Laboratories that record from nerve cells ask us for a complete dual patch clamp rig: two four-axis motorised micromanipulators, a specimen platform, a microscope and hand controls on one isolated table.
We are a small instrument workshop and want to sell it as one station.

1. Volume: 60 a year. No single tool may cost over $3,000. Aim for $15,000 of cost without the microscope.
2. Two pipettes of 1.5 mm glass, from left and right, meet in one bath under a water-dipping objective. Their entry angle can be set by hand.
3. Each powered axis: 15 mm of travel, 1.5 mm/s, steps of 0.25 µm or finer, backlash under 5 µm. It holds still with its power off.
4. Each manipulator carries 0.91 kg at its clamp, which takes the amplifier headstage's 10 mm wide bar.
5. The drives run on 15 V and 12 W in all.
6. The bought microscope weighs 25 kg. Its M6 foot screws are 160 mm apart across and 175 mm in depth. The optical axis lies 98 mm ahead of the front pair, and the specimen plane 202 mm above the feet. It must be able to view 20 x 20 mm of the specimen.
7. The platform offers at least 200 x 180 mm and carries 2 kg of accessories anywhere. These use 1/4-20 screws on 25.4 mm centres.
8. The bath takes 22 mm square coverslips and is changed without tools. Each pipette's suction can be joined, shut or vented alone.
9. The user sits, with knee room 600 high, 500 wide and 350 deep. Forearm supports take a 300 N lean at their front ends without disturbing a recording.
10. The station fits a bay 1400 wide and 1000 deep, hanging leads included, and weighs under 160 kg. Many rooms have no compressed air.
11. Signals are picoamperes, so every metal part near the bath needs a path to one common ground.

**Design reasoning**

**What stands still and what moves**

The recording fixes the layout. With two pipettes sealed onto cells, a moving stage would drag the cells off the tips unless both manipulators rode on it too. So the specimen platform is fixed, and the microscope moves on a bought 25 mm XY translator.

The translator is 40 mm high and the specimen plane lies 202 mm above the microscope's feet, which puts the coverslip at 242 mm above the table. The platform's top is at 243 mm, with the chamber sunk 1 mm into it.

The microscope fills the space behind the bath, so the platform hangs from a column in front, on an aluminium arm 64 x 9 mm. The worst load is 2 kg at the platform's far edge, 229 mm beyond the arm's support. With the platform's own 1.6 kg, the arm sees about 6 N m where two holes leave 56 mm of its width: 6000 / (56 x 9² / 6) = 8 MPa. Strength is no issue, but stiffness is a compromise. One newton at the bath bends the arm by about 3 µm, so nobody should touch the platform while recording.

**Eight slides of one kind**

Each manipulator needs three square axes to place the tip and a fourth along the pipette, so that it enters tissue without moving sideways. From the column up I stack a hand swivel, Y, X, an angle bracket, Z, a hand tilt, the probe slide and a swinging clamp. The tilt sits late in the stack, so X, Y and Z stay square at any pipette angle.

Four slides tailored to their places would save some bulk. One slide used eight times gives 480 slides a year, one set of fixtures and one spare, which serves the cost aim. Its base and carriage are milled 6061, black anodised. It runs on bought crossed-roller rails, because a dovetail sticks and jumps at quarter-micrometre steps. Travel is 20 mm, which leaves something for rough setting by hand.

For the drive I compare a stepper, a ball screw and a geared DC servo on a plain screw. A stepper needs current to hold a microstep, and its heat moves the tip. A ball screw can run backwards under load, so Z could not rely on it to hold. An M4 screw with 0.7 mm lead locks itself, since its efficiency of about 22% is far below 50%.

The motor cannot drive that screw directly. With 128 counts a turn, one count would be 0.7 / 128 = 5.5 µm. A 76:1 gearhead makes it 0.072 µm. At 11,100 rpm the slide runs 11,100 / 60 / 76 x 0.7 = 1.7 mm/s. The motor's 0.9 mN m becomes 36 mN m behind a gearhead of 53% efficiency, and the screw turns that into 2π x 0.036 x 0.22 / 0.0007 = 71 N. Z lifts 8.9 N of payload and about 6 N of its own, so I rate the slides at 30 N.

Backlash is taken up by force. On Y, X and the probe a spring round the screw keeps one thread flank loaded, with 3.5 to 11.3 N over the travel. On Z the hanging weight does this, so it has no spring. The nut is acetal. The gearhead bears only 4.9 N along its shaft, so two 623 bearings take the thrust and the coupling carries torque alone. Limit switches cut the motor 1 mm past the travel, and solid stops follow 1 mm later.

**Joints set by hand**

Swivel and tilt share one brass disc, turning in a bore and locked by an M3 screw. With its centre at the headstage's middle, the payload lies up to 120 mm from the tilt axis, which makes 8.9 x 0.120 = 1.07 N m. At 21 mm radius and a friction of 0.15 the screw must press with 340 N, which an M3 gives easily.

The clamp swings half a turn on an axis at 45 degrees to the pipette, and this takes the glass out to the front for changing. Its knurled screw should hold 0.5 N m, enough for the payload's centre up to 56 mm from the swing axis.

**The bath and the pipettes**

The chamber is acrylic, with the coverslip bedded in sealant underneath. A round well 19 mm across would hide 0.5 mm at each side of the 20 x 20 mm to be viewed, and 4.6 mm at each corner. So the window is 20.3 mm square, where the 0.3 mm makes up for corners milled to a radius of 0.5 mm. The coverslip keeps a rim of (22 - 20.3) / 2 = 0.85 mm for its seal. At the height of the bath's rim the dipped objective is 7 mm across, and a basin 25 mm from front to back would stop it after 25 / 2 - 3.5 = 9 mm. The basin is 28 mm, which gives it 28 / 2 - 3.5 = 10.5 mm either way. Magnets hold it on a ferritic stainless insert, and the bath electrodes' holders stand on the same steel. To change it, the user swings the pipettes out, raises the focus, lifts off the electrodes, lifts the chamber 1.2 mm, so that the coverslip clears the insert too, and draws it forward.

The pipette holders are turned polycarbonate, and each grips the glass with two O-rings. Each suction line has its own three-way valve.

**Table, knees and forearms**

The table is a bought steel honeycomb breadboard, 762 mm square, with the 25.4 mm grid. A solid steel plate only 20 mm thick would weigh 91 kg against the honeycomb's 45 and take the station past 160 kg. A 900 mm breadboard, with the armrests standing 107 mm ahead of it, would need 1007 mm of depth.

Four passive isolators rated at 40 kg each carry about 91 kg and need no air supply. A front beam for them would cross the user's knees. Instead, each front isolator stands on a short bracket of 80 x 40 x 3 tube beside its leg. At full rating the bracket's root sees 392 N x 80 mm = 31 N m, or 3.4 MPa.

The armrests are fixed to the frame, with 5 mm of air between them and the breadboard, so leaning does not push on the table. A 300 N lean at the front end bends the 18 mm plywood with 24 N m at the support's edge, about 4 MPa.

**Controls, supply and leads**

Each side has a case with four dials, one for each slide, to be found by touch. A loose pendant adds keys and speed knobs. Its shells are printed in nylon, because a mould for 60 a year breaks the tool limit.

Each side has a 15 V, 0.4 A supply and a junction box under the armrest, where its plugs take no table space. The logic needs about 0.08 A. Limiting each motor to 0.076 A gives 4 x 0.076 + 0.08 = 0.38 A.

Motor leads are shielded and hang in loops behind the columns. Braids from the boxes, manipulators, microscope and platform meet on one ground bar. Anodising insulates, so the faces where the manipulators' parts are screwed together have to be masked and stay bare, which the model doesn't show yet.

**Making and assembly**

The columns share one extruded section. Feet, heads and platform are milled. The frame is sawn tube, welded, and the boxes are laser-cut and bent.

Each slide's guide is built and preloaded on the bench. Its base is then screwed down through holes in the carriage, before the lead screw goes in and blocks them. The thrust bearings are clamped on the screw before they enter the motor mount. The Z motor is coupled last, when the hanging weight seats the spindle. For service, a motor comes off with its housing once the cap, one lock screw and one coupling screw are undone and its plug is pulled.

**Check against the brief**

- Cost: not costed, nor is the extrusion die. Before release the parts must be priced against $15,000 and the die against $3,000. The common slide, plain screws, shared column section and printed shells serve the aim.
- Pipettes and entry angle: met around 24 degrees. A change of 6 degrees moves the tip about 23 mm, so a steeper angle needs the post raised. With 4 mm left under the side heads and 10 mm of Z, the pipette can go only about 3 degrees shallower.
- Travel: met, 20 mm. Near the bath the operator must keep the tips clear.
- Speed: 1.7 mm/s by ratio; to be tested under load.
- Step and backlash: one count is 0.072 µm; both to be tested at the tip.
- Holding without power: met by the self-locking screws.
- Payload and clamp: met for the drives, the tilt lock and the 10 mm bar. The slides' guides, the swivel and the swing lock's 0.5 N m are to be tested under the overhanging load.
- Supply: met by the supplies' rating, 2 x 15 x 0.4 = 12 W. The logic's 0.08 A is an estimate to be measured: above 0.4 - 4 x 0.076 = 0.096 A, the motors' limit must come down.
- Microscope: its feet fit, with M6 holes at 160 x 175 mm and the optical axis 297 - 199 = 98 mm ahead of the front pair. The translator still has to be chosen with a load rating that covers 25 kg.
- Viewing 20 x 20 mm: met. The translator moves 25 x 25 mm, the window is 20.3 mm square, and the dipped objective can go 10.5 mm to the front or back, where 10 are needed. The pipettes must be withdrawn for the full range.
- Platform: met, 229 x 203 mm. 2 kg at the far edge lowers the bath by about 0.1 mm, so the user refocuses.
- Bath and suction: met, except that the coverslip's seal on its rim of only 0.85 mm is still to be tested.
- Knee room: met, 672 high, 592 wide, 412 deep.
- Forearm load: met for strength, with about 4 MPa against some 30 MPa for plywood. Isolation is to be tested.
- Bay: met, about 1250 x 869 mm.
- Mass: adding up frame, table, microscope and the rest gives about 136 kg. Under the limit; to be weighed.
- Ground: missed at the manipulators. The braids are laid out, but the masking of the screwed joints is still to be specified. A thin flexible wire must also bridge each slide and hand joint, and the model doesn't have these wires. Where they are fixed, and how much slack they need for 20 mm of travel and for the joints' turns, has to be worked out. Whether their pull moves the tip is to be tested, as are the whole path and the noise.

Weak spots remain. The slides have no seals against spilt saline, so they need a splash cover. There is no emergency stop, only a switch on each box; a risk assessment must settle whether one stop for both sides is needed. One degree of warming lengthens the 74 mm of aluminium between tilt axis and clamp by 1.7 µm, and the plastic holder adds to it, so the total drift at the tip has to be worked out and measured.

design.py (build123d, millimetres) builds the pieces and their assembly, and ends with product, the parts list, where each made piece names the folder of its shop programs. Its other words: bodies: what moves as one, the first standing still; joins: how the copies of a body hold; joints: a tree, each at 0 in the pose drawn; stops: copies that meet at the end of a range; couples: gears, screws, belts and cables; springs: their two ends; cables: drawn only; order: each copy with the way it comes from, and how far; show: about six seconds of the product at work; yearly: how many are made in a year; spec: the ratings, loads, sizes and flows of such a product; drives: what moves each axis; tools: tool points with their payload. Part 1 of 4:

FILE: design.py
"""Dual patch clamp rig: two four-axis motorised micromanipulators, fixed platform, microscope and hand controls."""
from collections import defaultdict
from math import cos, radians, sin, sqrt, tan

from build123d import *



# ---- Station. Heights are above the table top, y runs back from its first row of holes.
GRID, UNC, UNC_PITCH = 25.4, 6.35, 1.27  # 1/4-20 UNC on one-inch centres
TABLE, TABLE_T, TABLE_SKIN, TABLE_HOLES = 762, 58, 5, 30
TABLE_X, TABLE_Y = -GRID, 14.5 * GRID
TUBE, TUBE_WALL, BEAM_W, ISOLATOR_H = 40, 3, 80, 60  # frame and isolators
LEVEL_H, STUD_D, STUD_L, ISOLATOR_SPAN, ISOLATOR_Y, ISOLATOR_PIN = 20, 10, 22, 680, (80, 656), 12
TOP = 730  # table top above the floor, for a seated operator
FRAME_H = TUBE + ISOLATOR_H + TABLE_T
FRAME_Z = TOP - FRAME_H
SOLE_T, SOLE_RIM, TIE_Z, VENT_D, CORBEL_L = 4, 5, 150, 4, 120
REST_W, REST_T, REST_FRONT, REST_BACK, REST_GAP = 108, 18, -120, 556, 5
REST_X = TABLE / 2 + REST_GAP + REST_W / 2
REST_PIN, REST_PIN_L, REST_PIN_SEAT, REST_PIN_AT = 6, 30, 13, (41, 83)
RAIL_FRONT, RAIL_BACK, BEAM_Y, LEG_Y = -40, 700, (440, ISOLATOR_Y[1]), (0, 480)
LEG_CAP, LEG_CAP_T, LEG_SCREW = 80, 4, 30
STAY, STAY_T, STAY_H, STAY_HOLE, STAY_AT = 30, 4, 100, 17, 40
FOOT, FOOT_T = 6 * GRID, 16
SIDE_FOOT_AT, FRONT_FOOT_AT = (9 * GRID, 9.5 * GRID), (0, 1.5 * GRID)
SIDE_BOLTS = [(i * GRID, j * GRID) for i, j in ((-2.5, 0.5), (-2.5, -0.5), (-0.5, -2.5), (-0.5, 2.5), (2.5, -2.5), (2.5, 2.5))]
FRONT_BOLTS = [(i * GRID, j * GRID) for i in (-2.5, 2.5) for j in (-1.5, -0.5, 1.5)]
COLUMN, COLUMN_X, COLUMN_SCREW, SLOT_AT = 76.2, 225, 31, 19.05
SIDE_COLUMN_H, FRONT_COLUMN_H, WING_DROP, SPARE_DROP = 105, 158, (12, 48), 30
POST_D, POST_H, POST_SCREW, COLLAR_D, COLLAR_H, COLLAR_SCREW, COLLAR_SEAT = 50, 90, 14, 72, 14, 29.5, 15
HEAD, SIDE_HEAD_Z, SIDE_HEAD_H, TOP_PLATE_T = 76, 139, 23, 6
FRONT_HEAD_Z, FRONT_HEAD_H, FRONT_HEAD_Y = 204, 17, (-26, 50)
ARM_W, ARM_T, ARM_END = 64, 9, 128
ARM_SCREWS = [(x, 38) for x in (-GRID, GRID)] + [(0, -13)]
PLATFORM_W, PLATFORM_D, PLATFORM_T, PLATFORM_Y = 9 * GRID, 8 * GRID, 13, 7 * GRID
PLATFORM_Z = FRONT_HEAD_Z + FRONT_HEAD_H + ARM_T
PLATFORM_SCREWS = [(x, y) for x in (-19, 19) for y in (101.6, 122)]
OPTIC_Y, OPENING, LEDGE, INSERT_T, INSERT_THREAD = 199, 108, 10, 6, 3.6
INSERT_SCREWS = [((OPENING - LEDGE) / 2 * cos(radians(a)), (OPENING - LEDGE) / 2 * sin(radians(a))) for a in (30, 150, 270)]  # from below
PELLET_AT, PELLET_TURN, PELLET_REACH, ELECTRODE_Z = (17, 7.5), 25, 26, 3.5
BLOCK_W, BLOCK_L, BLOCK_H, BLOCK_PITCH, BLOCK_MAGNET = 15, 9, 10, 6, (5, 3)
CHAMBER_W, CHAMBER_D, CHAMBER_T, CHAMBER_SUNK, BATH_FLOOR = 72, 44, 3, 1, 1.2
MAGNETS = [(x, y) for x in (-32, 32) for y in (-18, 18)]
GUIDE_SCREWS = (20, 40)
GROUND_BAR_AT = (12.5 * GRID, 5 * GRID)
PLATFORM_GROUND, SWIVEL_GROUND, SCOPE_GROUND = (3.5 * GRID, 10 * GRID), 11, (60, 465, 80)  # screws for the ground wires

# ---- Slide. x runs toward the motor, z = 0 is the base's underside.
TRAVEL, OVERRUN, LEAD, GEAR, SPEED = 20, 2, 0.7, 76, 1.7
SLIDE_L, SLIDE_W, CARRIAGE_W, SLIDE_H = 50, 45, 46, 20
END = SLIDE_L / 2
FLOOR, GAP, AXIS_Z, ROOF = 6, 0.5, 13, 18
RAIL_L, RAIL_H, RAIL_PAIR, RAIL_HOLE, RAIL_PITCH, ROLLER = 45, 6, 12, 2.5, 15, 2  # crossed-roller set, size 2
RAIL_IN, RAIL_OUT = 7.5, 7.5 + RAIL_PAIR
RAIL_LOW = FLOOR + GAP
RAIL_Z, RAIL_TOP = RAIL_LOW + RAIL_H / 2, RAIL_LOW + RAIL_H
RAIL_X = (-RAIL_PITCH, 0, RAIL_PITCH)
DECK = RAIL_TOP + 2 * GAP
MOUNT, CORNER, ARM_PITCH, SUNK = 17.5, 19, 19, 3.3
MOUNT_SEAT, MOUNT_ACCESS = 2, 7.5
NUT, NUT_FOOT, NUT_Z, NUT_FOOT_T, NUT_SCREW = 10, 23, 4, 2.2, 8.5
PLATE_T, PLATE_W, PLATE_SCREW = 4, 33, (12.5, 16.75)
BOSS, BOSS_L, NECK_D, SPIGOT_D = 13, 5, 13, 16
SPRING_D, SPRING_WIRE, SPRING_COILS, SPRING_FREE, SPRING_SEAT = 9, 0.7, 11, 41.5, 2.5  # 3.5 to 11.3 N over the travel; 5 mean diameters long
SPRING_L = END + SPRING_SEAT - NUT / 2
SPRING_GUIDE, NUT_SPIGOT, BUSH_L = 7, 1.5, 8  # the nut's spigot and the tail bush's sleeve hold the spring 1.5 off the thread
SLEEVE_END = -(NUT / 2 + NUT_SPIGOT + TRAVEL / 2 + OVERRUN)
SCREW_D, TAIL_D, SCREW_ENDS, TAIL_END, THREAD_END = 4, 3, (-33, 39), -25, 18  # M4, rolled
JOURNAL_D, JOURNAL_RELIEF, STUB_D, STUB_FLAT, COLLAR_X, COLLAR_OUT = 3, 1, 2.4, 0.9, 21, 5
BEARING_D, BEARING_W, BEARING_SHOULDER = 10, 4, 8.5  # 623
BEARING_END = END + 2 * BEARING_W
COUPLING_D, COUPLING_X, COUPLING_STEP, COUPLING_END, GRUB_X = 8, BEARING_END + 2, 39.1, 44.5, (37, 42)
GRUB_WAY, LOCK_CONE, SHAFT_D, SHAFT_FLAT = 3, 3.8, 4, 1.5
HOUSING_X, HOUSING_END, HOUSING_W, HOUSING_H, HOUSING_Y, CAP_T, CAP_WALL = 39, 100, 32, 22, 4, 5, 2
MOTOR_X, MOTOR_L, MOTOR_D, MOTOR_PCD, MOTOR_LEAD = 50, 46.4, 16, 12, 3.5
JACKET_END = HOUSING_END + CAP_T - CAP_WALL - 3.5  # behind grommet and tie; the cores have 3 mm to turn in
MOTOR_SCREWS = [(MOTOR_PCD / 2 * cos(radians(a)), MOTOR_PCD / 2 * sin(radians(a))) for a in (45, 135, 225, 315)]
CAP_SCREWS = [(-8.6, -7.6), (-8.6, 7.6)]
ROD_Y, DOG_X, DOG_L, DOG_W, DOG_TOP, DOG_CREST, DOG_RAMP, SWITCH_Y, SWITCH_SPAN = 16.2, 73, 5.6, 3.8, 2.95, 1.8, 40, 15.2, 12.9
ROD_D, ROD_TIP, ROD_STUD, ROD_RELIEF = 3, 2, 4.2, 1
STOP_D, STOP_H, STOP_L, STOP_WASHER = 4.6, 1.5, 4, 0.3  # the rails' end screws, and the washer that takes the place of one
ROD_ROOT = RAIL_L / 2 + STOP_WASHER
BOARD_X, BOARD_Y, BOARD_Z, BOARD_SCREW = (51, 99), (7.4, 17), 6.4, (96.3, 12.2)
LIMIT_T, TONGUE_T, TONGUE_W, TAB_W, TAB_L, TAB_HOLE = 1.2, 5.5, 6.4, 3, 6, 3.5
LEAD_PADS, LEAD_CORES, PAD_PITCH = (86, 10.2), 7, 1.8
MOTOR_SOCKET = (DOG_X, 12)

# ---- Manipulator
STACK_Y, TILT, TILT_Z = 252, 24, 47
SWIVEL_W, SWIVEL_L, SWIVEL_T = 76, 85, 10
SWIVEL_SLOT, SWIVEL_ROWS = 7, 50.4  # takes 1/4-20 on two-inch centres and M6 on 50
SWIVEL_BOLTS = [(x, y) for x in (-SWIVEL_ROWS / 2, SWIVEL_ROWS / 2) for y in (20 - 2 * GRID, 20)]
DISC_D, DISC_T, DISC_GROOVE, DISC_ROOT, DISC_SUNK = 45, 7, 3.3, 42, 6.5
TILT_STOP, TILT_PIN, SWING_PIN, SWING_PIN_SEAT = 12, 4, 3, 7
CUP_D, CUP_T = 55, 11
BRACKET_FACE, BRACKET_BACK, BRACKET_T, BRACKET_H = -10.5, 23, 11, 70
PROBE_ARM_W, PROBE_MID = 20, 11
SWING_AT, SWING_D, SWING_H, SWING_STOP, PIVOT_D, PIVOT_L, LOCK_DEPTH = (-57, 45), 20, 30, 7, 8, 14, 9
SWING_RELIEF, SWING_LAND, PIVOT_ROOT, KNOB_L = 0.3, 1.3, 2.5, 8
CLAMP_S, CLAMP_FLOOR, CLAMP_SCREW, CLAMP_TOP, CLAMP_W = -74, 54, 57.5, 62, 10.2  # takes rods of 3 to 10: the M5 screw's flat reaches above the middle of each
PIPETTE_N, NOSE_S, TIP_S, GLASS_D = 70, -133, -211, 1.5
STAGE_L, STAGE_W, STAGE_H, STAGE_BAR = 90, 19, 15, 10
BNC_D, BNC_JACK, BNC_END, PIN_END, GLASS_END = 9.6, 10, 18, 22, 34
HOLDER_D, HOLDER_BORE, HOLDER_BACK, HOLDER_L, HOLDER_THREAD, PORT_X, PORT_H = 8, 1.6, 12, 44, (3.5, 13.5), -26, 11
PIN_BORE, THROAT_D, THROAT_END, SEAT_ANGLE = 2, 1, 32.5, 118
GLAND_D, GLAND_L, SLEEVE_L, TAKE_UP = 3.5, 0.85, 4.5, 0.8  # each O-ring is squeezed by 15%, and the cap can go on by TAKE_UP
PACKING = 2 * GLAND_L + SLEEVE_L
HOLDER_CAP_L, HOLDER_CAP_NOSE, CAP_CORE, CAP_THREAD = 14, 8, 1, HOLDER_THREAD[0] - TAKE_UP
TAPE_W, TAPE_T, TAPE_X, HOSE_D = 17, 0.2, 52, 2

# ---- Hand controls
CASE, CASE_CUT, CASE_H, CASE_WALL, CASE_FOOT_T, CASE_LID_T = 89, 38, 79, 6, 3, 4
CASE_AT = {1: (184.5, 25, -90), -1: (-301.5, 39.5, 0)}
DIAL_D, DIAL_OUT, DIAL_Z, CRANK_R, CRANK_D, CRANK_H = 54.6, 36.3, 57, 19, 16, 16.5
TOP_DIAL = (-5, 5)
PANEL_T, LID_BOSS = CASE_WALL + 1, 26  # every encoder sits behind the same thickness of wall
LID_SCREWS = [(-33, -41), (0, -41), (10, -36), (36, -10), (41, 0), (41, 33), (33, 41), (-33, 41), (-41, 33), (-41, -33)]
FOOT_SCREWS = [(-33, -41), (41, 33), (-41, 33), (10, -36)]
PENDANT_W, PENDANT_L, PENDANT_SPLIT, PENDANT_H, PENDANT_WALL, PENDANT_AT = 94, 149, 13, 30, 2.5, (-158.5, 63)
FACE_W, FACE_L, FACE_T, KEYS_Y, KEYS_W, KEYS_L = 79, 133, 1.5, -32, 38, 48
PENDANT_KNOBS, INDEX_DEPTH = [(-19, 26), (19, 26)], 0.3
KNOB_GRIP_D, KNOB_GRIP_T, KNOB_GRIP_H, KNOB_GRIP_Z = 20, 1.2, 11, 7.5
PENDANT_SCREWS = [(x, y) for x in (-40.5, 40.5) for y in (-55, 55)]
FACE_SCREWS = [(x, y) for x in (-26, 26) for y in (-52, -12)]
BOX_W, BOX_L, BOX_ALL, BOX_H, BOX_BASE_T, BOX_SHEET = 114, 178, 227, 48.1, 3, 1.5
SWITCH_WALL = 3  # panel that the snap-in switches take
BOX_POSTS = [(x, y) for x in (-46, 46) for y in (12, 135)]
SOCKETS = [(14, y) for y in (85, 66, 47, 28, 104, 123)]
SOCKET_KINDS = [("Socket", "Plug", 25)] * 4 + [("Controller socket", "Controller plug", 25), ("Pendant socket", "Pendant plug", 15)]  # one box takes both hand controls
DSUB_SCREWS, CLINCH_HOLE = {25: 47, 15: 33.3}, 5.4
ROCKER_AT, JACK_AT, LUG_AT = (15, 156), (-20, 156), (-44, 165)
STANDOFF_H, SERVO_T, SPACER_H, RIVET_HEAD = 35, 1.6, 7, 0.5
JACK_D, JACK_PITCH = 2.84, 0.635  # 4-40 UNC
SERVO_X, SERVO_Y, SUPPLY_PADS = (-52, 52), (6, 141), [(34, 136), (29, 136)]
GROUND_PAD = (-38, 137)
LUG_H, LUG_NUT_H = 7, 3.2
TOOTH_T, TERMINAL_T, TERMINAL_L, TERMINAL_Z = 0.5, 0.8, 11.5, 1.8

UP, DOWN, LEFT, RIGHT, FRONT, BACK = (0, 0, 1), (0, 0, -1), (-1, 0, 0), (1, 0, 0), (0, -1, 0), (0, 1, 0)
ON, UNDER = (Align.CENTER, Align.CENTER, Align.MIN), (Align.CENTER, Align.CENTER, Align.MAX)
CUT = Mode.SUBTRACT
PITCH = {2: 0.4, 2.5: 0.45, 3: 0.5, 4: 0.7, 5: 0.8, 6: 1, 10: 1.5}
CLEAR = {2: 2.4, 3: 3.4, 4: 4.5, 5: 5.5, 6: 6.6}


# ---- Features
def at(point, way):
    """A place whose z axis points along way."""
    return Plane(point, z_dir=way).location


def level(points, z):
    return [(x, y, z) for x, y in points]


def block(xs, ys, zs, radius=0, about=Axis.Z, mode=Mode.ADD):
    """A block between limits, its edges along one axis rounded."""
    (x0, x1), (y0, y1), (z0, z1) = sorted(xs), sorted(ys), sorted(zs)
    solid = Solid.make_box(x1 - x0, y1 - y0, z1 - z0, Plane((x0, y0, z0)))
    add(solid.fillet(radius, solid.edges().filter_by(about)) if radius else solid, mode=mode)


def span(size, middle=0):
    return middle - size / 2, middle + size / 2


def outline(points, plane=Plane.XY, radius=0):
    """A face from its corners."""
    face = Face(Wire.make_polygon(points))
    return plane * (face.fillet_2d(radius, face.vertices()) if radius else face)


def prism(points, plane, height, radius=0, mode=Mode.ADD):
    extrude(outline(points, plane, radius), height, dir=plane.z_dir, mode=mode)


def turned(profile, axis=Axis.Z, mode=Mode.ADD):
    """Revolves a profile of (radius, distance along the axis)."""
    across = Plane(axis.position, z_dir=axis.direction).x_dir
    revolve(Face(Wire.make_polygon([axis.position + across * r + axis.direction * h for r, h in profile])), axis, mode=mode)


def drill(points, way, d, depth):
    """Holes into a face that looks along way."""
    with Locations(*[at(p, way) for p in points]):
        Cylinder(d / 2, depth, align=UNDER, mode=CUT)


def boss(points, way, d, height):
    with Locations(*[at(p, way) for p in points]):
        Cylinder(d / 2, height, align=ON)


def tap(points, way, d, depth):
    """Blind threads, drilled two pitches deeper."""
    drill(points, way, d, depth)
    drill(points, way, d - PITCH[d], depth + 2 * PITCH[d])


def counterbore(points, way, d, sunk, through):
    drill(points, way, CLEAR[d], through)
    drill(points, way, {3: 6, 4: 8, 5: 9.5, 6: 11}[d], sunk)


def sink(points, way, d):
    """A countersink or lead-in of 90 degrees, d across."""
    with Locations(*[at(p, way) for p in points]):
        Cone(d / 8, d / 2, 3 * d / 8, align=UNDER, mode=CUT)


def break_top(piece, size, axis=Axis.Z, end=-1):
    chamfer(piece.faces().filter_by(axis).sort_by(axis)[end].outer_wire().edges(), size)


def sleeve(outer, inner, low, high, axis=Axis.Z, edge=0):
    with BuildPart() as p:
        r, b = outer / 2, inner / 2
        skin = [(r - edge, low), (r, low + edge), (r, high - edge), (r - edge, high)] if edge else [(r, low), (r, high)]
        turned([(b, low), *skin, (b, high)], axis)
    return p.part


# ---- Standard parts
def cone_point(d, length):
    """A point of 90 degrees that ends in a flat of a quarter of d."""
    return [(0, -length), (d / 8, -length), (d / 2, 3 * d / 8 - length)]


def make_screw(kind, d, length):
    with BuildPart() as p:
        r, tip = d / 2, [(0, -length), (0.38 * d, -length), (d / 2, 0.12 * d - length)]
        if kind == "cap":
            head, top = {2: 1.9, 3: 2.75, 4: 3.5, 5: 4.25, 6: 5, UNC: 4.75}[d], d
            turned([*tip, (r, 0), (head, 0), (head, 0.9 * d), (head - 0.08 * d, d), (0, d)])
        elif kind == "button":
            head, top = {3: 2.85, 4: 3.8, 6: 5.25}[d], 0.55 * d
            turned([*tip, (r, 0), (head, 0), (head, 0.08 * d), (0.9 * head, 0.22 * d), (0.4 * head, top), (0, top)])
        elif kind == "sunk":
            top = 0
            turned([*tip, (r, -0.62 * d), (1.12 * d, 0), (0, 0)])
        elif kind == "wood":
            top = 0
            turned([(0, -length), (r, 1.2 * d - length), (r, -r), (d, 0), (0, 0)])
        elif kind == "tapping":
            top = 0.83 * d
            turned([(0, -length), (r, 0.8 * d - length), (r, 0), (0.95 * d, 0), (0.95 * d, r), (0.6 * d, top), (0, top)])
        elif kind == "pan":
            top = 0.8 * d
            turned([*tip, (r, 0), (d, 0), (d, 0.36 * d), (0.6 * d, top), (0, top)])
        elif kind == "cone":
            top = 0
            turned([*cone_point(d, length), (r, 0), (0, 0)])
        else:
            top = 0
            turned([*tip, (r, 0), (0, 0)])
        with BuildSketch(Plane.XY.offset(top)):
            RegularPolygon(0.45 * d if kind == "cap" else 0.3 * d, 6)
        extrude(amount=-0.4 * d, mode=CUT)
    return p.part


def make_thumb_screw(d, length, head, height, pointed=False):
    with BuildPart() as p:
        tip = cone_point(d, length) if pointed else [(0, -length), (d / 2, -length)]
        turned([*tip, (d / 2, 0), (d, 0), (d, height - 3.5), (head / 2, height - 3.5), (head / 2, height - 0.5), (head / 2 - 0.5, height), (0, height)])
    return p.part


def make_wing_screw():
    with BuildPart() as p:
        turned([(0, -16), (3, -16), (3, 0), (6.5, 0), (6, 10), (4, 12), (0, 12)])
        prism([(-5, 2), (5, 2), (15, 7), (15, 14), (-15, 14), (-15, 7)], Plane.XZ.offset(-2), 4, 2)
    return p.part


def make_panel_nut(d, flats, height):
    with BuildPart() as p:
        with BuildSketch():
            RegularPolygon(flats / 2, 6, major_radius=False)
            Circle(d / 2, mode=CUT)
        extrude(amount=height)
    return p.part


def make_nut(d, flats, height):
    """Chamfered on both faces, so that it bears on a circle."""
    with BuildPart() as p:
        add(make_panel_nut(d, flats, height))
        r, corner = flats / 2, 0.58 * flats
        turned([(0, 0), (r, 0), (corner, 0.8 * (corner - r)), (corner, height - 0.8 * (corner - r)), (r, height), (0, height)], mode=Mode.INTERSECT)
    return p.part


def make_outer_ring():
    """With its two shields, which lie below its faces."""
    with BuildPart() as p:
        add(sleeve(BEARING_D, 5.5, 0, BEARING_W, edge=0.3))
        for z, way in ((0, DOWN), (BEARING_W, UP)):
            drill([(0, 0, z)], way, 8.2, 0.25)
    return p.part


def make_tooth_washer():
    """Drawn pressed flat."""
    with BuildPart() as p:
        with BuildSketch():
            Circle(4)
            Circle(4.3 / 2, mode=CUT)
            with PolarLocations(4, 11):
                Rectangle(2, 0.6, mode=CUT)
        extrude(amount=TOOTH_T)
    return p.part


def make_ring_terminal():
    with BuildPart() as p:
        boss([(0, 0, 0)], UP, 8, TERMINAL_T)
        block((0, TERMINAL_L - 1), span(2), (0, TERMINAL_T))
        boss([(TERMINAL_L, 0, TERMINAL_Z)], LEFT, 3.2, 5)  # crimp barrel
        drill([(0, 0, TERMINAL_T)], UP, 4.3, TERMINAL_T)
    return p.part


def make_ground_lug():
    """Knurled nut on the ground stud."""
    return fluted([(2, 0), (4, 0), (4, 2), (5, 2), (5, 6.5), (4.5, LUG_H), (2, LUG_H)], 5, (2, LUG_H), 20, 0.6)


def make_slot_nut():
    with BuildPart() as p:
        block(span(16), span(11.5), (-4, 0), 1)
        drill([(0, 0, 0)], UP, 6, 4)
    return p.part


def make_rivet_nut(d):
    """Drawn before it is set"""
    with BuildPart() as p:
        r, length = d / 2, 2 * d + 2
        turned([(r + 0.4, 0), (r + 2.5, 0), (r + 2.5, -RIVET_HEAD), (r + 1.5, -RIVET_HEAD), (r + 1.5, -length), (r, -length), (r, -d), (r + 0.4, -d)])
    return p.part


def make_clinch_nut():
    with BuildPart() as p:
        turned([(2, -0.9), (CLINCH_HOLE / 2, -0.9), (CLINCH_HOLE / 2, 0), (3.95, 0), (3.95, 2), (2, 2)])
    return p.part


def make_jack_post():
    with BuildPart() as p:
        with BuildSketch():
            RegularPolygon(2.4, 6, major_radius=False)
        extrude(amount=4.8)
        boss([(0, 0, 0)], DOWN, JACK_D, 6)
        drill([(0, 0, 4.8)], UP, JACK_D, 3.8)
    return p.part


def make_cable_tie(d):
    with BuildPart() as p:
        boss([(0, 0, 0)], UP, d + 2, 2.5)
        block((d / 2, d / 2 + 4.5), span(4.5), (0, 2.5))
        drill([(0, 0, 2.5)], UP, d, 2.5)
    return p.part


def make_grommet(bore, hole, wall):
    with BuildPart() as p:
        b, h, lip = bore / 2, hole / 2, hole / 2 + 1.2
        turned([(b, -wall - 1), (lip, -wall - 1), (lip, -wall), (h, -wall), (h, 0), (lip, 0), (lip, 1), (h, 2.2), (b, 2.2)])
    return p.part


# ---- Slide
def make_slide_base():
    with BuildPart() as p:
        block(span(SLIDE_L), span(SLIDE_W), (0, RAIL_TOP + GAP), 1)
        block(span(SLIDE_L), span(2 * RAIL_OUT), (RAIL_LOW, SLIDE_H), mode=CUT)
        block(span(SLIDE_L), span(RAIL_IN + RAIL_OUT + 1), (FLOOR, SLIDE_H), mode=CUT)
        block(span(NUT_FOOT + 0.1), span(NUT + 0.1), (NUT_Z, FLOOR), 2.2, mode=CUT)  # key for the nut
        counterbore([(x, s * (RAIL_OUT - RAIL_HOLE), 0) for x in RAIL_X for s in (-1, 1)], DOWN, 3, SUNK, RAIL_LOW)
        counterbore([(x, 0, FLOOR) for x in span(2 * MOUNT)], UP, 4, FLOOR - MOUNT_SEAT, FLOOR)
        drill([(x, 0, NUT_Z) for x in span(2 * NUT_SCREW)], UP, 2, NUT_Z)
        drill([(x, -SLIDE_W / 2, RAIL_Z) for x in RAIL_X], FRONT, 3, SLIDE_W / 2 - RAIL_OUT)
    return p.part


def make_carriage():
    with BuildPart() as p:
        block(span(SLIDE_L), span(CARRIAGE_W), (DECK, SLIDE_H), 1)
        block(span(SLIDE_L), span(RAIL_IN + RAIL_OUT - 1), (RAIL_TOP, DECK))
        block(span(SLIDE_L), span(2 * RAIL_IN), (RAIL_LOW, RAIL_TOP))
        roof = (RAIL_LOW, ROOF)
        block((-END, 0), span(NUT + 1), roof, mode=CUT)  # way for the spring
        block((0, END), span(6.6), roof, mode=CUT)
        block(span(NUT + TRAVEL + 2 * OVERRUN), span(NUT + 1), roof, 2.2, mode=CUT)  # its end stops the nut toward the motor
        counterbore([(x, s * (RAIL_IN + RAIL_HOLE), SLIDE_H) for x in RAIL_X for s in (-1, 1)], UP, 3, SUNK, SLIDE_H - RAIL_TOP)
        drill([(x, y, SLIDE_H) for x in (-CORNER, 0, CORNER) for y in (-MOUNT, MOUNT)], UP, 4, SLIDE_H - DECK)
        drill([(x, 0, SLIDE_H) for x in span(2 * MOUNT)], UP, MOUNT_ACCESS, SLIDE_H)  # the base's screws pass
        for s in (-1, 1):
            tap([(s * END, t * PLATE_SCREW[0], PLATE_SCREW[1]) for t in (-1, 1)], (s, 0, 0), 3, 5)
            tap([(x, s * CARRIAGE_W / 2, PLATE_SCREW[1]) for x in span(ARM_PITCH)], (0, s, 0), 3, 6)
    return p.part


def make_rail(end_hole):
    with BuildPart() as p:
        middle, vee = RAIL_PAIR / 2, ROLLER / 2 ** 0.5
        block(span(RAIL_L), (0, middle - GAP / 2), span(RAIL_H))
        prism([(middle - vee, 0), (middle, -vee), (middle, vee)], Plane.YZ.offset(-RAIL_L / 2), RAIL_L, mode=CUT)
        drill([(x, RAIL_HOLE, RAIL_H / 2) for x in RAIL_X], UP, 3, RAIL_H)
        for s in (1,) if end_hole else (1, -1):
            boss([(s * RAIL_L / 2, RAIL_OUT - ROD_Y, 0)], (s, 0, 0), STOP_D, STOP_H)  # end screws keep the cage in
        if end_hole:
            drill([(-RAIL_L / 2, RAIL_OUT - ROD_Y, 0)], LEFT, 2, 5)
    return p.part


def make_rail_end_screw():
    with BuildPart() as p:
        r = ROD_TIP / 2
        turned([(0, -STOP_L), (r - 0.3, -STOP_L), (r, 0.3 - STOP_L), (r, 0), (STOP_D / 2, 0), (STOP_D / 2, STOP_H), (0, STOP_H)])
        block(span(0.5), span(STOP_D), (STOP_H - 0.6, STOP_H), mode=CUT)
    return p.part


def make_roller_cage():
    """Seven rollers, crossed in turn; it is drawn at mid-stroke with the base"""
    with BuildPart() as p:
        Box(28.6, 0.3, 5)
        with Locations(*[at((4 * k, 0, 0), (0, 1, (-1) ** k)) for k in range(-3, 4)]):
            Cylinder(ROLLER / 2 - 0.01, ROLLER - 0.2)
    return p.part


def make_drive_nut():
    with BuildPart() as p:
        block(span(NUT_FOOT), span(NUT), (NUT_Z, NUT_Z + NUT_FOOT_T), 2.2)
        block(span(NUT), span(NUT), (NUT_Z, AXIS_Z + 4), 2.2)
        block((-NUT / 2, 0), span(NUT), (NUT_Z, AXIS_Z + 4))  # square seat for the spring
        boss([(-NUT / 2, 0, AXIS_Z)], LEFT, SPRING_GUIDE, NUT_SPIGOT)
        drill([(NUT / 2, 0, AXIS_Z)], RIGHT, SCREW_D, NUT + NUT_SPIGOT)
        drill([(x, 0, NUT_Z + NUT_FOOT_T) for x in span(2 * NUT_SCREW)], UP, CLEAR[2], NUT_FOOT_T)
    return p.part


def end_flange(x):
    """The T-shaped plate on each end of the carriage; its stem passes between the outer rails."""
    wide, stem, low, step, top = PLATE_W / 2, (RAIL_IN + RAIL_OUT - 1) / 2, RAIL_LOW - AXIS_Z, DECK - AXIS_Z + 2, SLIDE_H - AXIS_Z
    prism([(-stem, low), (stem, low), (stem, step - 2), (wide, step - 0.5), (wide, top), (-wide, top), (-wide, step - 0.5), (-stem, step - 2)], Plane.YZ.offset(x), PLATE_T, 2.2)
    drill([(x, s * PLATE_SCREW[0], PLATE_SCREW[1] - AXIS_Z) for s in (-1, 1)], LEFT, CLEAR[3], PLATE_T)


def make_end_plate():
    with BuildPart() as p:
        end_flange(-END - PLATE_T)
        block((-END - PLATE_T - BOSS_L, -END - PLATE_T), span(BOSS), (RAIL_LOW - AXIS_Z, 4.5), 1, Axis.X)
        drill([(-END - PLATE_T - BOSS_L, 0, 0)], LEFT, 5, PLATE_T + BOSS_L)
        drill([(-END, 0, 0)], RIGHT, SPRING_D + 0.5, SPRING_SEAT)  # seat of the spring
    return p.part


def make_tail_bush():
    """Pressed into the end plate up to its shoulder. Its sleeve guides the spring clear of the thread, and stops the nut before the spring is solid."""
    with BuildPart() as p:
        seat, guide, bore, room = 5.03 / 2, SPRING_GUIDE / 2, TAIL_D / 2, CLEAR[SCREW_D] / 2
        outside, shoulder = -END - PLATE_T - BOSS_L, -END - SPRING_SEAT
        turned([(bore, outside), (seat - 0.3, outside), (seat, outside + 0.3), (seat, shoulder), (guide, shoulder), (guide, SLEEVE_END - 0.8), (guide - 0.4, SLEEVE_END),
                (room, SLEEVE_END), (room, outside + BUSH_L), (bore, outside + BUSH_L)], Axis.X)
    return p.part


def make_motor_mount():
    with BuildPart() as p:
        end_flange(END)
        neck, spigot, tip = NECK_D / 2 - 0.1, SPIGOT_D / 2 - 0.02, MOTOR_X - 5.5
        turned([(0, END + PLATE_T), (neck, END + PLATE_T), (neck, HOUSING_X - 1), (8.75, HOUSING_X - 1), (8.75, HOUSING_X), (spigot, HOUSING_X),
                (spigot, tip - 0.4), (spigot - 0.4, tip), (0, tip)], Axis.X)
        drill([(END, 0, 0)], LEFT, BEARING_D, 2 * BEARING_W)  # seat for two 623 bearings
        sink([(END, 0, 0)], LEFT, BEARING_D + 0.6)
        drill([(END, 0, 0)], LEFT, BEARING_SHOULDER, tip - END)
        drill([(tip, 0, 0)], RIGHT, COUPLING_D + 2, tip - BEARING_END - 1)
        drill([(GRUB_X[1], -SPIGOT_D / 2, 0)], FRONT, GRUB_WAY, 4.5)  # plain way for the set screw on the motor's shaft
        sink([(GRUB_X[1], -SPIGOT_D / 2, 0)], FRONT, LOCK_CONE)  # the housing's lock screw centres here
    return p.part


def make_lead_screw():
    """The journal is ground true to the thread. A lock nut clamps both inner rings against its shoulder, so it takes thrust either way; the stub carries torque only."""
    with BuildPart() as p:
        (tail, nose), r, pilot, journal, stub = SCREW_ENDS, SCREW_D / 2, TAIL_D / 2 - 0.03, JOURNAL_D / 2, STUB_D / 2 - 0.01
        relief, root = BEARING_END - JOURNAL_RELIEF, journal - 0.35
        turned([(0, tail), (pilot - 0.3, tail), (pilot, tail + 0.3), (pilot, TAIL_END), (r, TAIL_END + 0.5), (r, COLLAR_X), (journal, COLLAR_X),
                (journal, relief), (root, relief), (root, BEARING_END), (journal, BEARING_END), (journal, COUPLING_X - 0.3), (stub, COUPLING_X),
                (stub, nose - 0.3), (stub - 0.25, nose), (0, nose)], Axis.X)
        block((GRUB_X[0] - 1.5, nose), (-r, -STUB_FLAT), span(SCREW_D), mode=CUT)
    return p.part


def make_thrust_collar():
    """Slips on the journal, and lies between its shoulder and the first bearing."""
    return sleeve(COLLAR_OUT, JOURNAL_D + 0.04, COLLAR_X, END, Axis.X, 0.2)


def make_coupling():
    """It passes the bearings' shoulder, so the spindle is built complete on the bench."""
    with BuildPart() as p:
        r, small, large = COUPLING_D / 2, STUB_D / 2, SHAFT_D / 2 + 0.01
        turned([(small, COUPLING_X), (r - 0.3, COUPLING_X), (r, COUPLING_X + 0.3), (r, COUPLING_END - 0.3), (r - 0.3, COUPLING_END),
                (large + 0.4, COUPLING_END), (large, COUPLING_END - 0.4), (large, COUPLING_STEP), (small, COUPLING_STEP)], Axis.X)
        drill([(x, -r, 0) for x in GRUB_X], FRONT, 2.5, r)
    return p.part


def make_preload_spring():
    return sleeve(SPRING_D, SPRING_D - 2 * SPRING_WIRE, 0, SPRING_L)


TAB_HOLE_Z = round(BOARD_Z + LIMIT_T - sqrt(TAB_HOLE ** 2 - TAB_W ** 2) / 2, 1)


def make_motor_housing():
    with BuildPart() as p:
        block((HOUSING_X, HOUSING_END), span(HOUSING_W, HOUSING_Y), span(HOUSING_H), 1.5, Axis.X)
        drill([(HOUSING_END, 0, 0)], RIGHT, MOTOR_D + 1, HOUSING_END - MOTOR_X)  # room for the motor
        block((MOTOR_X, HOUSING_END), (-3, HOUSING_Y + HOUSING_W / 2 - 1.5), span(HOUSING_H - 3), 5.1, Axis.X, CUT)  # room for the limit switches
        drill([(HOUSING_X, 0, 0)], LEFT, SPIGOT_D, MOTOR_X - 3 - HOUSING_X)
        drill([(MOTOR_X, 0, 0)], RIGHT, 8, 3)  # gearhead's boss
        drill([(MOTOR_X, y, z) for y, z in MOTOR_SCREWS], RIGHT, 2.2, 3)
        drill([(HOUSING_X, ROD_Y - 0.4, RAIL_Z - AXIS_Z + 0.7)], LEFT, 7, MOTOR_X - HOUSING_X)  # the trip dog passes
        drill([(HOUSING_X, BOARD_SCREW[1], TAB_HOLE_Z)], LEFT, TAB_HOLE, MOTOR_X - HOUSING_X)  # holds the limit board's tab down
        drill([(GRUB_X[1], HOUSING_Y - HOUSING_W / 2, 0)], FRONT, 4, 6)
        tap([(HOUSING_END, y, z) for y, z in CAP_SCREWS], RIGHT, 2, 4)
    return p.part


def make_housing_cap():
    with BuildPart() as p:
        outside = HOUSING_END + CAP_T
        block((HOUSING_END, outside), span(HOUSING_W, HOUSING_Y), span(HOUSING_H), 1.5, Axis.X)
        block((HOUSING_END - 0.8, HOUSING_END), (-2.9, HOUSING_Y + HOUSING_W / 2 - 1.6), span(HOUSING_H - 3.2), 5, Axis.X)
        block((HOUSING_END - 0.8, outside - CAP_WALL), (-1.7, BOARD_SCREW[1] - TONGUE_W / 2), span(14), 3.1, Axis.X, CUT)  # room for the lead's tie
        block((BOARD_SCREW[0] - 3, HOUSING_END), span(TONGUE_W, BOARD_SCREW[1]), (BOARD_Z - TONGUE_T, BOARD_Z), 1, Axis.X)  # tongue for the board
        drill([(*BOARD_SCREW, BOARD_Z)], UP, 2, TONGUE_T)
        drill([(outside, HOUSING_Y, 0)], RIGHT, 6.5, CAP_WALL)
        seats = [(outside, y, z) for y, z in CAP_SCREWS]
        drill(seats, RIGHT, CLEAR[2], CAP_T)
        sink(seats, RIGHT, 4.5)
    return p.part


def make_gearmotor():
    """Gearhead, coreless motor and encoder in line; x = 0 is the mounting face."""
    with BuildPart() as p:
        r = MOTOR_D / 2
        turned([(2.02, -3.6), (3.98, -3.6), (3.98, 0), (r, 0), (r, 28.2), (7, 28.2), (7, 28.8), (7.5, 28.8), (7.5, 42), (7, 42), (7, 42.5), (7.5, 42.5),
                (7.5, MOTOR_L), (0, MOTOR_L), (0, 6), (2.02, 6)], Axis.X)
        drill([(0, y, z) for y, z in MOTOR_SCREWS], LEFT, 2, 3.7)
    return p.part


def make_gearmotor_shaft():
    with BuildPart() as p:
        boss([(-10.5, 0, 0)], RIGHT, SHAFT_D - 0.02, 16.45)
        break_top(p, 0.3, Axis.X, 0)
        block((-10.5, -4), (-SHAFT_D / 2, -SHAFT_FLAT), span(SHAFT_D), mode=CUT)
    return p.part


def make_trip_rod():
    """One shoulder clamps a washer, the cage's stop, to the fixed outer rail's end, and the other places the dog."""
    with BuildPart() as p:
        r, tip, root, (seat, end) = ROD_D / 2, ROD_TIP / 2, ROD_ROOT, span(DOG_L, DOG_X)
        turned([(0, root - ROD_STUD), (tip - 0.3, root - ROD_STUD), (tip, root - ROD_STUD + 0.3), (tip, root - ROD_RELIEF), (0.75, root - ROD_RELIEF), (0.75, root),
                (r, root), (r, seat), (tip, seat), (tip, end - 0.3), (tip - 0.3, end), (0, end)], Axis.X)
    return p.part


def make_trip_dog():
    """Its ramps meet a plunger at the end of travel, trip it 1 mm on, and have pressed it 1.35 mm at the hard stop; its crest passes 0.45 under the switch's case"""
    with BuildPart() as p:
        half = [(DOG_L / 2, -1.6), (DOG_L / 2, DOG_TOP - (DOG_L - DOG_CREST) / 2 * tan(radians(DOG_RAMP))), (DOG_CREST / 2, DOG_TOP)]
        prism(half + [(-x, z) for x, z in reversed(half)], Plane.XZ.offset(-DOG_W / 2), DOG_W)
        drill([(DOG_L / 2, 0, 0)], RIGHT, ROD_TIP + 0.05, DOG_L)
    return p.part


def limit_outline():
    """A strip with a pointed tab; the tab lies in the housing's front wall, and the other end is screwed to the cap."""
    (x0, x1), y, half = BOARD_X, BOARD_SCREW[1], TAB_W / 2
    side = [(x0 - TAB_L, 0.5), (x0 - TAB_L + 2.5, half), (x0 - 0.7, half), (x0, half + 0.7)]
    return [(x, y - v) for x, v in side] + [(x0, BOARD_Y[0]), (x1, BOARD_Y[0]), (x1, BOARD_Y[1]), (x0, BOARD_Y[1])] + [(x, y + v) for x, v in reversed(side)]


def make_limit_board():
    """It hangs with its parts downward, turned over about its middle line."""
    with BuildPart() as p:
        prism(limit_outline(), Plane.XY, LIMIT_T)
        drill([(*BOARD_SCREW, LIMIT_T)], UP, 2.2, LIMIT_T)
    return p.part


def make_motor_socket():
    with BuildPart() as p:
        block(span(8), span(2.9), (-4.25, 0))
        block(span(7), span(1.9), (-4.25, -1.3), mode=CUT)
    return p.part


def make_motor_plug():
    with BuildPart() as p:
        block(span(7), span(1.9), (-4.25, -1.3))
        block(span(7), span(2.8), (-6.3, -4.25))
    return p.part


def make_limit_switch():
    with BuildPart() as p:
        block(span(13.3), span(5.3), (-6.5, 0))
        boss([(0, 0, -6.5)], DOWN, 1.7, 1.8)
        fillet(p.faces().sort_by(Axis.Z)[0].edges(), 0.8)
    return p.part


# ---- Manipulator
def make_rotor_disc():
    """Carries a slide and turns in the swivel plate or the tilt cup."""
    with BuildPart() as p:
        r, (low, high) = DISC_D / 2 - 0.03, span(3.2, DISC_GROOVE)
        turned([(0, 0), (r - 0.4, 0), (r, 0.4), (r, low), (DISC_ROOT / 2, low), (DISC_ROOT / 2, high), (r, high), (r, DISC_T), (0, DISC_T)])
        drill([(-MOUNT, 0, DISC_T), (MOUNT, 0, DISC_T)], UP, 4, DISC_T)
        with BuildSketch():
            SlotArc(Edge.make_circle(TILT_STOP, start_angle=0, end_angle=180), TILT_PIN + 0.1)  # half turn for the tilt stop
        extrude(amount=TILT_PIN, mode=CUT)
    return p.part


def make_swivel_plate():
    with BuildPart() as p:
        block(span(SWIVEL_W), span(SWIVEL_L), (0, SWIVEL_T), 1)
        drill([(0, 0, SWIVEL_T)], UP, DISC_D, DISC_SUNK)
        for x, y in SWIVEL_BOLTS:
            way = 1 if y > 0 else -1
            block(span(SWIVEL_SLOT, x), (way * 15, way * SWIVEL_L), (0, SWIVEL_T), 3.4, mode=CUT)
            block(span(11, x), (way * 13, way * SWIVEL_L), (3.8, SWIVEL_T), 5.4, mode=CUT)
        for s in (-1, 1):
            mouth = [(0, s * SWIVEL_L / 2, SWIVEL_T - DISC_SUNK + DISC_GROOVE)]
            drill(mouth, (0, s, 0), 3, (SWIVEL_L - DISC_ROOT) / 2)
            drill(mouth, (0, s, 0), CLEAR[3], 13)
        tap([(SWIVEL_GROUND, SWIVEL_L / 2, SWIVEL_T / 2)], BACK, 4, 9.5)
    return p.part


def make_angle_bracket():
    with BuildPart() as p:
        knee = BRACKET_FACE + BRACKET_T
        block(span(SLIDE_L), (BRACKET_FACE, BRACKET_BACK), (0, BRACKET_T))
        block(span(SLIDE_L), (BRACKET_FACE, knee), (0, BRACKET_H))
        fillet(p.edges().filter_by(Axis.X).sort_by_distance((0, knee, BRACKET_T))[0], 8.5)
        drill([(x, MOUNT, BRACKET_T) for x in span(2 * CORNER)], UP, CLEAR[4], BRACKET_T)
        drill([(x, knee, TILT_Z + z) for x in span(2 * MOUNT) for z in span(2 * CORNER)], BACK, CLEAR[4], BRACKET_T)
    return p.part


def make_tilt_cup():
    with BuildPart() as p:
        floor = CUP_T - DISC_SUNK
        turned([(0, 0), (CUP_D / 2 - 0.5, 0), (CUP_D / 2, 0.5), (CUP_D / 2, CUP_T - 0.5), (CUP_D / 2 - 0.5, CUP_T), (DISC_D / 2 + 0.4, CUP_T),
                (DISC_D / 2, CUP_T - 0.4), (DISC_D / 2, floor), (0, floor)])
        drill([(-MOUNT, 0, floor), (MOUNT, 0, floor)], UP, 4, floor)
        drill([(0, TILT_STOP, floor)], UP, TILT_PIN - 0.02, floor)
        for s in (-1, 1):
            drill([(0, s * CUP_D / 2, floor + DISC_GROOVE)], (0, s, 0), 3, 6)
    return p.part


SWING = Plane((*SWING_AT, 0), x_dir=(1, 1, 0), z_dir=(-1, 1, 0))
ARM_SEAT = CARRIAGE_W / 2 + 3


def probe_arm(hand):
    """The wedge on the probe carriage's edge. x runs back along the pipette and y up from it."""
    with BuildPart() as p:
        low, hole = CARRIAGE_W / 2, hand * (PLATE_SCREW[1] - PROBE_MID)
        upper, lower = [tuple(SWING.from_local_coords((s * SWING_D / 2, 0)))[:2] for s in (1, -1)]
        prism([(20, low), (20, low + 5), (-44, 46.2), upper, lower, (-61, 30), (-36, low)], Plane.XY.offset(-PROBE_ARM_W / 2), PROBE_ARM_W)
        fillet(p.edges().filter_by(Axis.Z).sort_by_distance((-44, 46.2, 0))[0], 8)
        counterbore([(ARM_PITCH * k, 50, hole) for k in (0.5, -0.5, -1.5)], BACK, 3, 50 - ARM_SEAT, 50)
        drill([SWING.origin], SWING.z_dir, PIVOT_D, PIVOT_L + 1)
        drill([SWING.from_local_coords((-hand * SWING_STOP, 0))], SWING.z_dir, SWING_PIN + 0.05, SWING_PIN_SEAT)  # either hand swings out to the front
        drill([SWING.from_local_coords((0, 0, -LOCK_DEPTH)) - Vector(0, 0, hand * PROBE_ARM_W / 2)], (0, 0, -hand), 3, PROBE_ARM_W / 2)
    return p.part


def make_right_probe_arm():
    return probe_arm(1)


def make_left_probe_arm():
    return probe_arm(-1)


def make_swing_head():
    """The rod clamp: a round post cut off at 45 degrees, with a channel along the pipette."""
    with BuildPart() as p:
        Cylinder(SWING_D / 2, SWING_H, align=ON)
        with Locations(SWING.offset(1).location.inverse()):
            for floor, width in ((CLAMP_TOP, 2 * SWING_D), (CLAMP_FLOOR, CLAMP_W)):
                with Locations((CLAMP_S, floor + SWING_D)):
                    Box(4 * SWING_D, 2 * SWING_D, width, mode=CUT)
            with Locations((CLAMP_S, CLAMP_SCREW)):
                Cylinder(2.5, SWING_D + 2, mode=CUT)
        drill([(0, 0, 0)], DOWN, 6, 7)
        drill([(0, 0, 0)], DOWN, SWING_D - 2 * SWING_LAND, SWING_RELIEF)  # it bears on its rim
        with BuildSketch():
            SlotArc(Edge.make_circle(SWING_STOP, start_angle=0, end_angle=180), SWING_PIN + 0.1)  # half turn for the stop pin
        extrude(amount=2.2, mode=CUT)
    return p.part


def make_swing_pivot():
    """The knob's point bears on the groove's cone and draws the head onto its washer: 220 N hold 0.5 N m, and take up the play"""
    with BuildPart() as p:
        r, low, high, shoulder = PIVOT_D / 2 - 0.02, -LOCK_DEPTH, 2 - LOCK_DEPTH, 1 + SWING_RELIEF
        turned([(0, -PIVOT_L), (r - 0.4, -PIVOT_L), (r, 0.4 - PIVOT_L), (r, low - r + PIVOT_ROOT), (PIVOT_ROOT, low), (PIVOT_ROOT, high), (r, high),
                (r, shoulder), (3.015, shoulder), (3.015, 6.6), (2.7, 7), (0, 7)])
    return p.part


def make_swing_washer():
    with BuildPart() as p:
        boss([(0, 0, 0)], UP, SWING_D + 1, 1)
        drill([(0, 0, 1)], UP, PIVOT_D + 0.3, 1)
        drill([(SWING_STOP, 0, 1)], UP, SWING_PIN + 0.3, 1)
    return p.part


def make_headstage():
    """Amplifier probe with its mounting bar; x = 0 is its nose."""
    with BuildPart() as p:
        block((0, STAGE_L), span(STAGE_H), span(STAGE_W), 1, Axis.X)
        block(span(44, CLAMP_S - NOSE_S), (CLAMP_FLOOR - PIPETTE_N, 0), span(STAGE_BAR))
        boss([(0, 0, 0)], LEFT, BNC_D, BNC_JACK)  # BNC jack
        for s in (-1, 1):
            block((0, STAGE_L), span(0.4, STAGE_H / 2 - 2), (s * STAGE_W / 2, s * (STAGE_W / 2 - 0.3)), mode=CUT)  # seam of the lid
            boss([(0, 5, s * 7)], LEFT, 3, 0.8)  # screws of the end face
    return p.part


def make_holder_plug():
    """BNC plug; its centre pin carries the silver wire and shuts the back of the holder."""
    with BuildPart() as p:
        jack, seat, pin = BNC_D / 2, HOLDER_D / 2 + 0.02, PIN_BORE / 2 - 0.02
        turned([(jack, -1), (6.5, -1), (7, -1.5), (7, -5), (6.3, -5), (6.3, -9), (7, -9), (7, -13), (5.5, -14), (5.5, -BNC_END), (seat, -BNC_END), (seat, -HOLDER_BACK),
                (pin, -HOLDER_BACK), (pin, -PIN_END), (0, -PIN_END), (0, -BNC_JACK), (jack, -BNC_JACK)], Axis.X)
    return p.part


def make_hose_tape(width, drop):
    """A strip of tape with an arch for the hose; its ends go down the sides by drop."""
    with BuildPart() as p:
        w, r, t = width / 2, HOSE_D / 2, TAPE_T
        half = [(r, 2 * r + t), (3 * r, t), (w + t, t), (w + t, -drop), *([(w, -drop), (w, 0)] if drop else []), (3 * r - t, 0), (r - t / 2, 2 * r)]
        prism([(-y, z) for y, z in reversed(half)] + half, Plane.YZ.offset(-TAPE_W / 2), TAPE_W)
    return p.part


def seat_x(d):
    """Where the cone that stops and centres the glass is d across."""
    return (GLASS_D - d) / 2 / tan(radians(SEAT_ANGLE / 2)) - GLASS_END

def make_pipette_holder():
    """x = 0 is the headstage's nose. Its spigot enters the cap and presses the packing."""
    with BuildPart() as p:
        r, spigot, nose = HOLDER_D / 2, GLAND_D / 2 - 0.05, -HOLDER_L
        start, end = (nose + x for x in HOLDER_THREAD)
        turned([(PIN_BORE / 2, -HOLDER_BACK), (r, -HOLDER_BACK), (r, end + 2), (2.4, end + 2), (2.4, end), (3, end), (3, start + 0.6), (2.4, start), (spigot, start), (spigot, nose),
                (HOLDER_BORE / 2, nose), *[(d / 2, seat_x(d)) for d in (HOLDER_BORE, THROAT_D)], (THROAT_D / 2, -THROAT_END), (PIN_BORE / 2, -THROAT_END)], Axis.X)
        drill([(PORT_X, 0, r)], UP, 1.3, r - 0.3)  # suction port
    return p.part


def make_holder_cap():
    """x = 0 is the holder's nose. The cap seats on nothing but its two O-rings, which it squeezes onto the glass."""
    with BuildPart() as p:
        b, gland = HOLDER_BORE / 2, GLAND_D / 2
        turned([(3, HOLDER_CAP_L), (4.5, HOLDER_CAP_L), (4.5, 3 - HOLDER_CAP_NOSE), (2.5, -HOLDER_CAP_NOSE), (b, -HOLDER_CAP_NOSE), (b, -PACKING), (gland, -PACKING),
                (gland, CAP_CORE), (2.5, CAP_CORE), (2.5, CAP_THREAD), (3, CAP_THREAD)], Axis.X)
    return p.part


def make_gland_sleeve():
    """Parts the two O-rings"""
    return sleeve(GLAND_D - 0.1, HOLDER_BORE, 0, SLEEVE_L, Axis.X)


def make_pipette_seal():
    with BuildPart() as p:
        Torus(GLASS_D / 2 + 0.5, 0.5)
    return p.part


def make_pipette():
    with BuildPart() as p:
        length = NOSE_S - TIP_S - GLASS_END
        turned([(0.05, 0), (0.15, 0), (GLASS_D / 2, 8), (GLASS_D / 2, length), (0.43, length), (0.43, 8)], Axis.X)
    return p.part


# ---- Columns and platform
COLUMN_SCREWS = [(x, y) for x in span(2 * COLUMN_SCREW) for y in span(2 * COLUMN_SCREW)]
T_SLOT = [(-4, 0), (-4, 2.5), (-6.5, 2.5), (-6.5, 7), (-4, 9.5), (4, 9.5), (6.5, 7), (6.5, 2.5), (4, 2.5), (4, 0)]


def grid(columns, rows, x=0, y=0):
    return [(x + (i - (columns - 1) / 2) * GRID, y + (j - (rows - 1) / 2) * GRID) for i in range(columns) for j in range(rows)]


def apart(points, others, distance):
    return [p for p in points if all((Vector(p) - Vector(o)).length > distance for o in others)]


def column_foot(bolts, x, y):
    with BuildPart() as p:
        block(span(FOOT), span(FOOT), (0, FOOT_T), 1.5)
        screws = [(x + u, y + v) for u, v in COLUMN_SCREWS]
        free = [(u, v) for u, v in apart(grid(6, 6), bolts, 1) if max(abs(u - x), abs(v - y)) > COLUMN / 2 + 4]
        drill(level(free, FOOT_T), UP, UNC, FOOT_T)  # 1/4-20 UNC
        drill(level(bolts, FOOT_T), UP, 7, FOOT_T)
        counterbore(level(screws, 0), DOWN, 6, 6.5, FOOT_T)
    return p.part


def make_side_foot():
    return column_foot(SIDE_BOLTS, COLUMN_X - SIDE_FOOT_AT[0], 0)


def make_front_foot():
    return column_foot(FRONT_BOLTS, 0, -FRONT_FOOT_AT[1])


def column(height, drops=WING_DROP):
    with BuildPart() as p:
        with BuildSketch():
            RectangleRounded(COLUMN, COLUMN, 4)
            Circle(POST_D / 2 + 0.2, mode=CUT)
            with PolarLocations(0, 4):
                for x in span(2 * SLOT_AT):
                    Polygon(*[(x + u, v - COLUMN / 2) for u, v in reversed(T_SLOT)], align=None, mode=CUT)
        extrude(amount=height)
        tap(level(COLUMN_SCREWS, 0), DOWN, 6, 12.5)
        drill(level(COLUMN_SCREWS, height), UP, 8, 15)  # the section's corner hollows, drawn short and round
        drill([(0, -COLUMN / 2, height - drop) for drop in drops], FRONT, 6, 16)
    return p.part


def make_side_column():
    return column(SIDE_COLUMN_H)


def make_front_column():
    return column(FRONT_COLUMN_H, (*WING_DROP, SPARE_DROP))


def make_post():
    with BuildPart() as p:
        r = POST_D / 2
        turned([(0, -POST_H), (r - 1, -POST_H), (r, 1 - POST_H), (r, -0.5), (r - 0.5, 0), (0, 0)])
        tap([(x, 0, 0) for x in span(2 * POST_SCREW)], UP, 6, 12.5)
    return p.part


def make_height_collar():
    with BuildPart() as p:
        boss([(0, 0, 0)], UP, COLLAR_D, COLLAR_H)
        drill([(0, 0, COLLAR_H)], UP, POST_D + 0.05, COLLAR_H)
        block(span(3.2), (-COLLAR_D, 0), (0, COLLAR_H), mode=CUT)
        counterbore([(COLLAR_D / 2, -COLLAR_SCREW, COLLAR_H / 2)], RIGHT, 5, COLLAR_D / 2 - COLLAR_SEAT, COLLAR_D / 2)
        tap([(0, -COLLAR_SCREW, COLLAR_H / 2)], RIGHT, 5, 11.5)
    return p.part


HEAD_BOLTS = [(x, y + STACK_Y - SIDE_FOOT_AT[1]) for x, y in SWIVEL_BOLTS]
HEAD_GRIP = 9.5


def make_side_head():
    with BuildPart() as p:
        block(span(HEAD), span(HEAD), (0, SIDE_HEAD_H), 1)
        counterbore([(x, 0, SIDE_HEAD_H) for x in span(2 * POST_SCREW)], UP, 6, SIDE_HEAD_H - HEAD_GRIP, SIDE_HEAD_H)
        tap(level(HEAD_BOLTS, SIDE_HEAD_H), UP, 6, 12)
        spare = [(x, -HEAD / 2, 8) for x in (-22, 0, 22)]
        tap(spare, FRONT, 6, 9)
        sink(spare, FRONT, 8)
    return p.part


def top_plate(xs, lip):
    with BuildPart() as p:
        block(xs, span(HEAD), (0, TOP_PLATE_T), 1)
        if lip:
            block((xs[1] - 5, xs[1]), span(HEAD), (0, TOP_PLATE_T + 2), 1)
            drill([(xs[0] + 6, y, TOP_PLATE_T) for y in span(44)], UP, CLEAR[3], TOP_PLATE_T)
        drill(level(HEAD_BOLTS, TOP_PLATE_T), UP, CLEAR[6], TOP_PLATE_T)
    return p.part


def make_right_top_plate():
    return top_plate((-36, 36), False)


def make_left_top_plate():
    return top_plate((-53, 44), True)


def make_front_head():
    with BuildPart() as p:
        block(span(HEAD), FRONT_HEAD_Y, (0, FRONT_HEAD_H), 1)
        counterbore([(x, 0, FRONT_HEAD_H) for x in span(2 * POST_SCREW)], UP, 6, FRONT_HEAD_H - HEAD_GRIP, FRONT_HEAD_H)
        drill(level(ARM_SCREWS, FRONT_HEAD_H), UP, 4, FRONT_HEAD_H)
    return p.part


def make_platform_arm():
    with BuildPart() as p:
        block(span(ARM_W), (FRONT_HEAD_Y[0], ARM_END), (0, ARM_T), 1)
        counterbore(level(ARM_SCREWS, ARM_T), UP, 4, 4.2, ARM_T)
        drill([(x, y, ARM_T) for x in (-GRID, GRID) for y in (-13, 12.5, 63.5)] + [(0, 25, ARM_T), (0, 70, ARM_T)], UP, 4, ARM_T)
        drill(level(PLATFORM_SCREWS, ARM_T), UP, CLEAR[4], ARM_T)
    return p.part


def make_platform():
    with BuildPart() as p:
        block(span(PLATFORM_W), span(PLATFORM_D, PLATFORM_Y), (0, PLATFORM_T), 10)
        break_top(p, 1)
        drill([(0, OPTIC_Y, PLATFORM_T)], UP, OPENING, INSERT_T)
        drill([(0, OPTIC_Y, PLATFORM_T)], UP, OPENING - 2 * LEDGE, PLATFORM_T)
        drill([(x, y + OPTIC_Y, 0) for x, y in INSERT_SCREWS], DOWN, CLEAR[3], PLATFORM_T)
        drill(level(apart(grid(7, 8, y=PLATFORM_Y), [(0, OPTIC_Y)], OPENING / 2 + 6), PLATFORM_T), UP, UNC, PLATFORM_T)  # 1/4-20 UNC
        with BuildSketch():
            with Locations((0, PLATFORM_Y)), GridLocations(8 * GRID, GRID, 2, 8):
                SlotOverall(12, 7)
        extrude(amount=PLATFORM_T, mode=CUT)
        tap(level([*PLATFORM_SCREWS, PLATFORM_GROUND], 0), DOWN, 4, 9.2)
    return p.part


def electrode_place(side):
    """On the insert's top, under the electrode's pin; y points away from the pellet."""
    return Pos(side * PELLET_AT[0], PELLET_AT[1], INSERT_T) * Rot(0, 0, -side * PELLET_TURN) * Pos(0, PELLET_REACH)


def make_electrode_holder():
    """Insulates the bath electrode. A magnet holds it on the steel insert, and it is lifted off with its electrode before the chamber comes out"""
    with BuildPart() as p:
        block(span(BLOCK_W, BLOCK_PITCH / 2 + 1), span(BLOCK_L), (0, BLOCK_H), 1.5)
        drill([(0, BLOCK_L / 2, ELECTRODE_Z)], BACK, 2.05, BLOCK_L)
        drill([(0, 0, BLOCK_H)], UP, 3, BLOCK_H)
        drill([(BLOCK_PITCH, 0, 0)], DOWN, BLOCK_MAGNET[0] + 0.1, BLOCK_MAGNET[1] + 0.1)
    return p.part
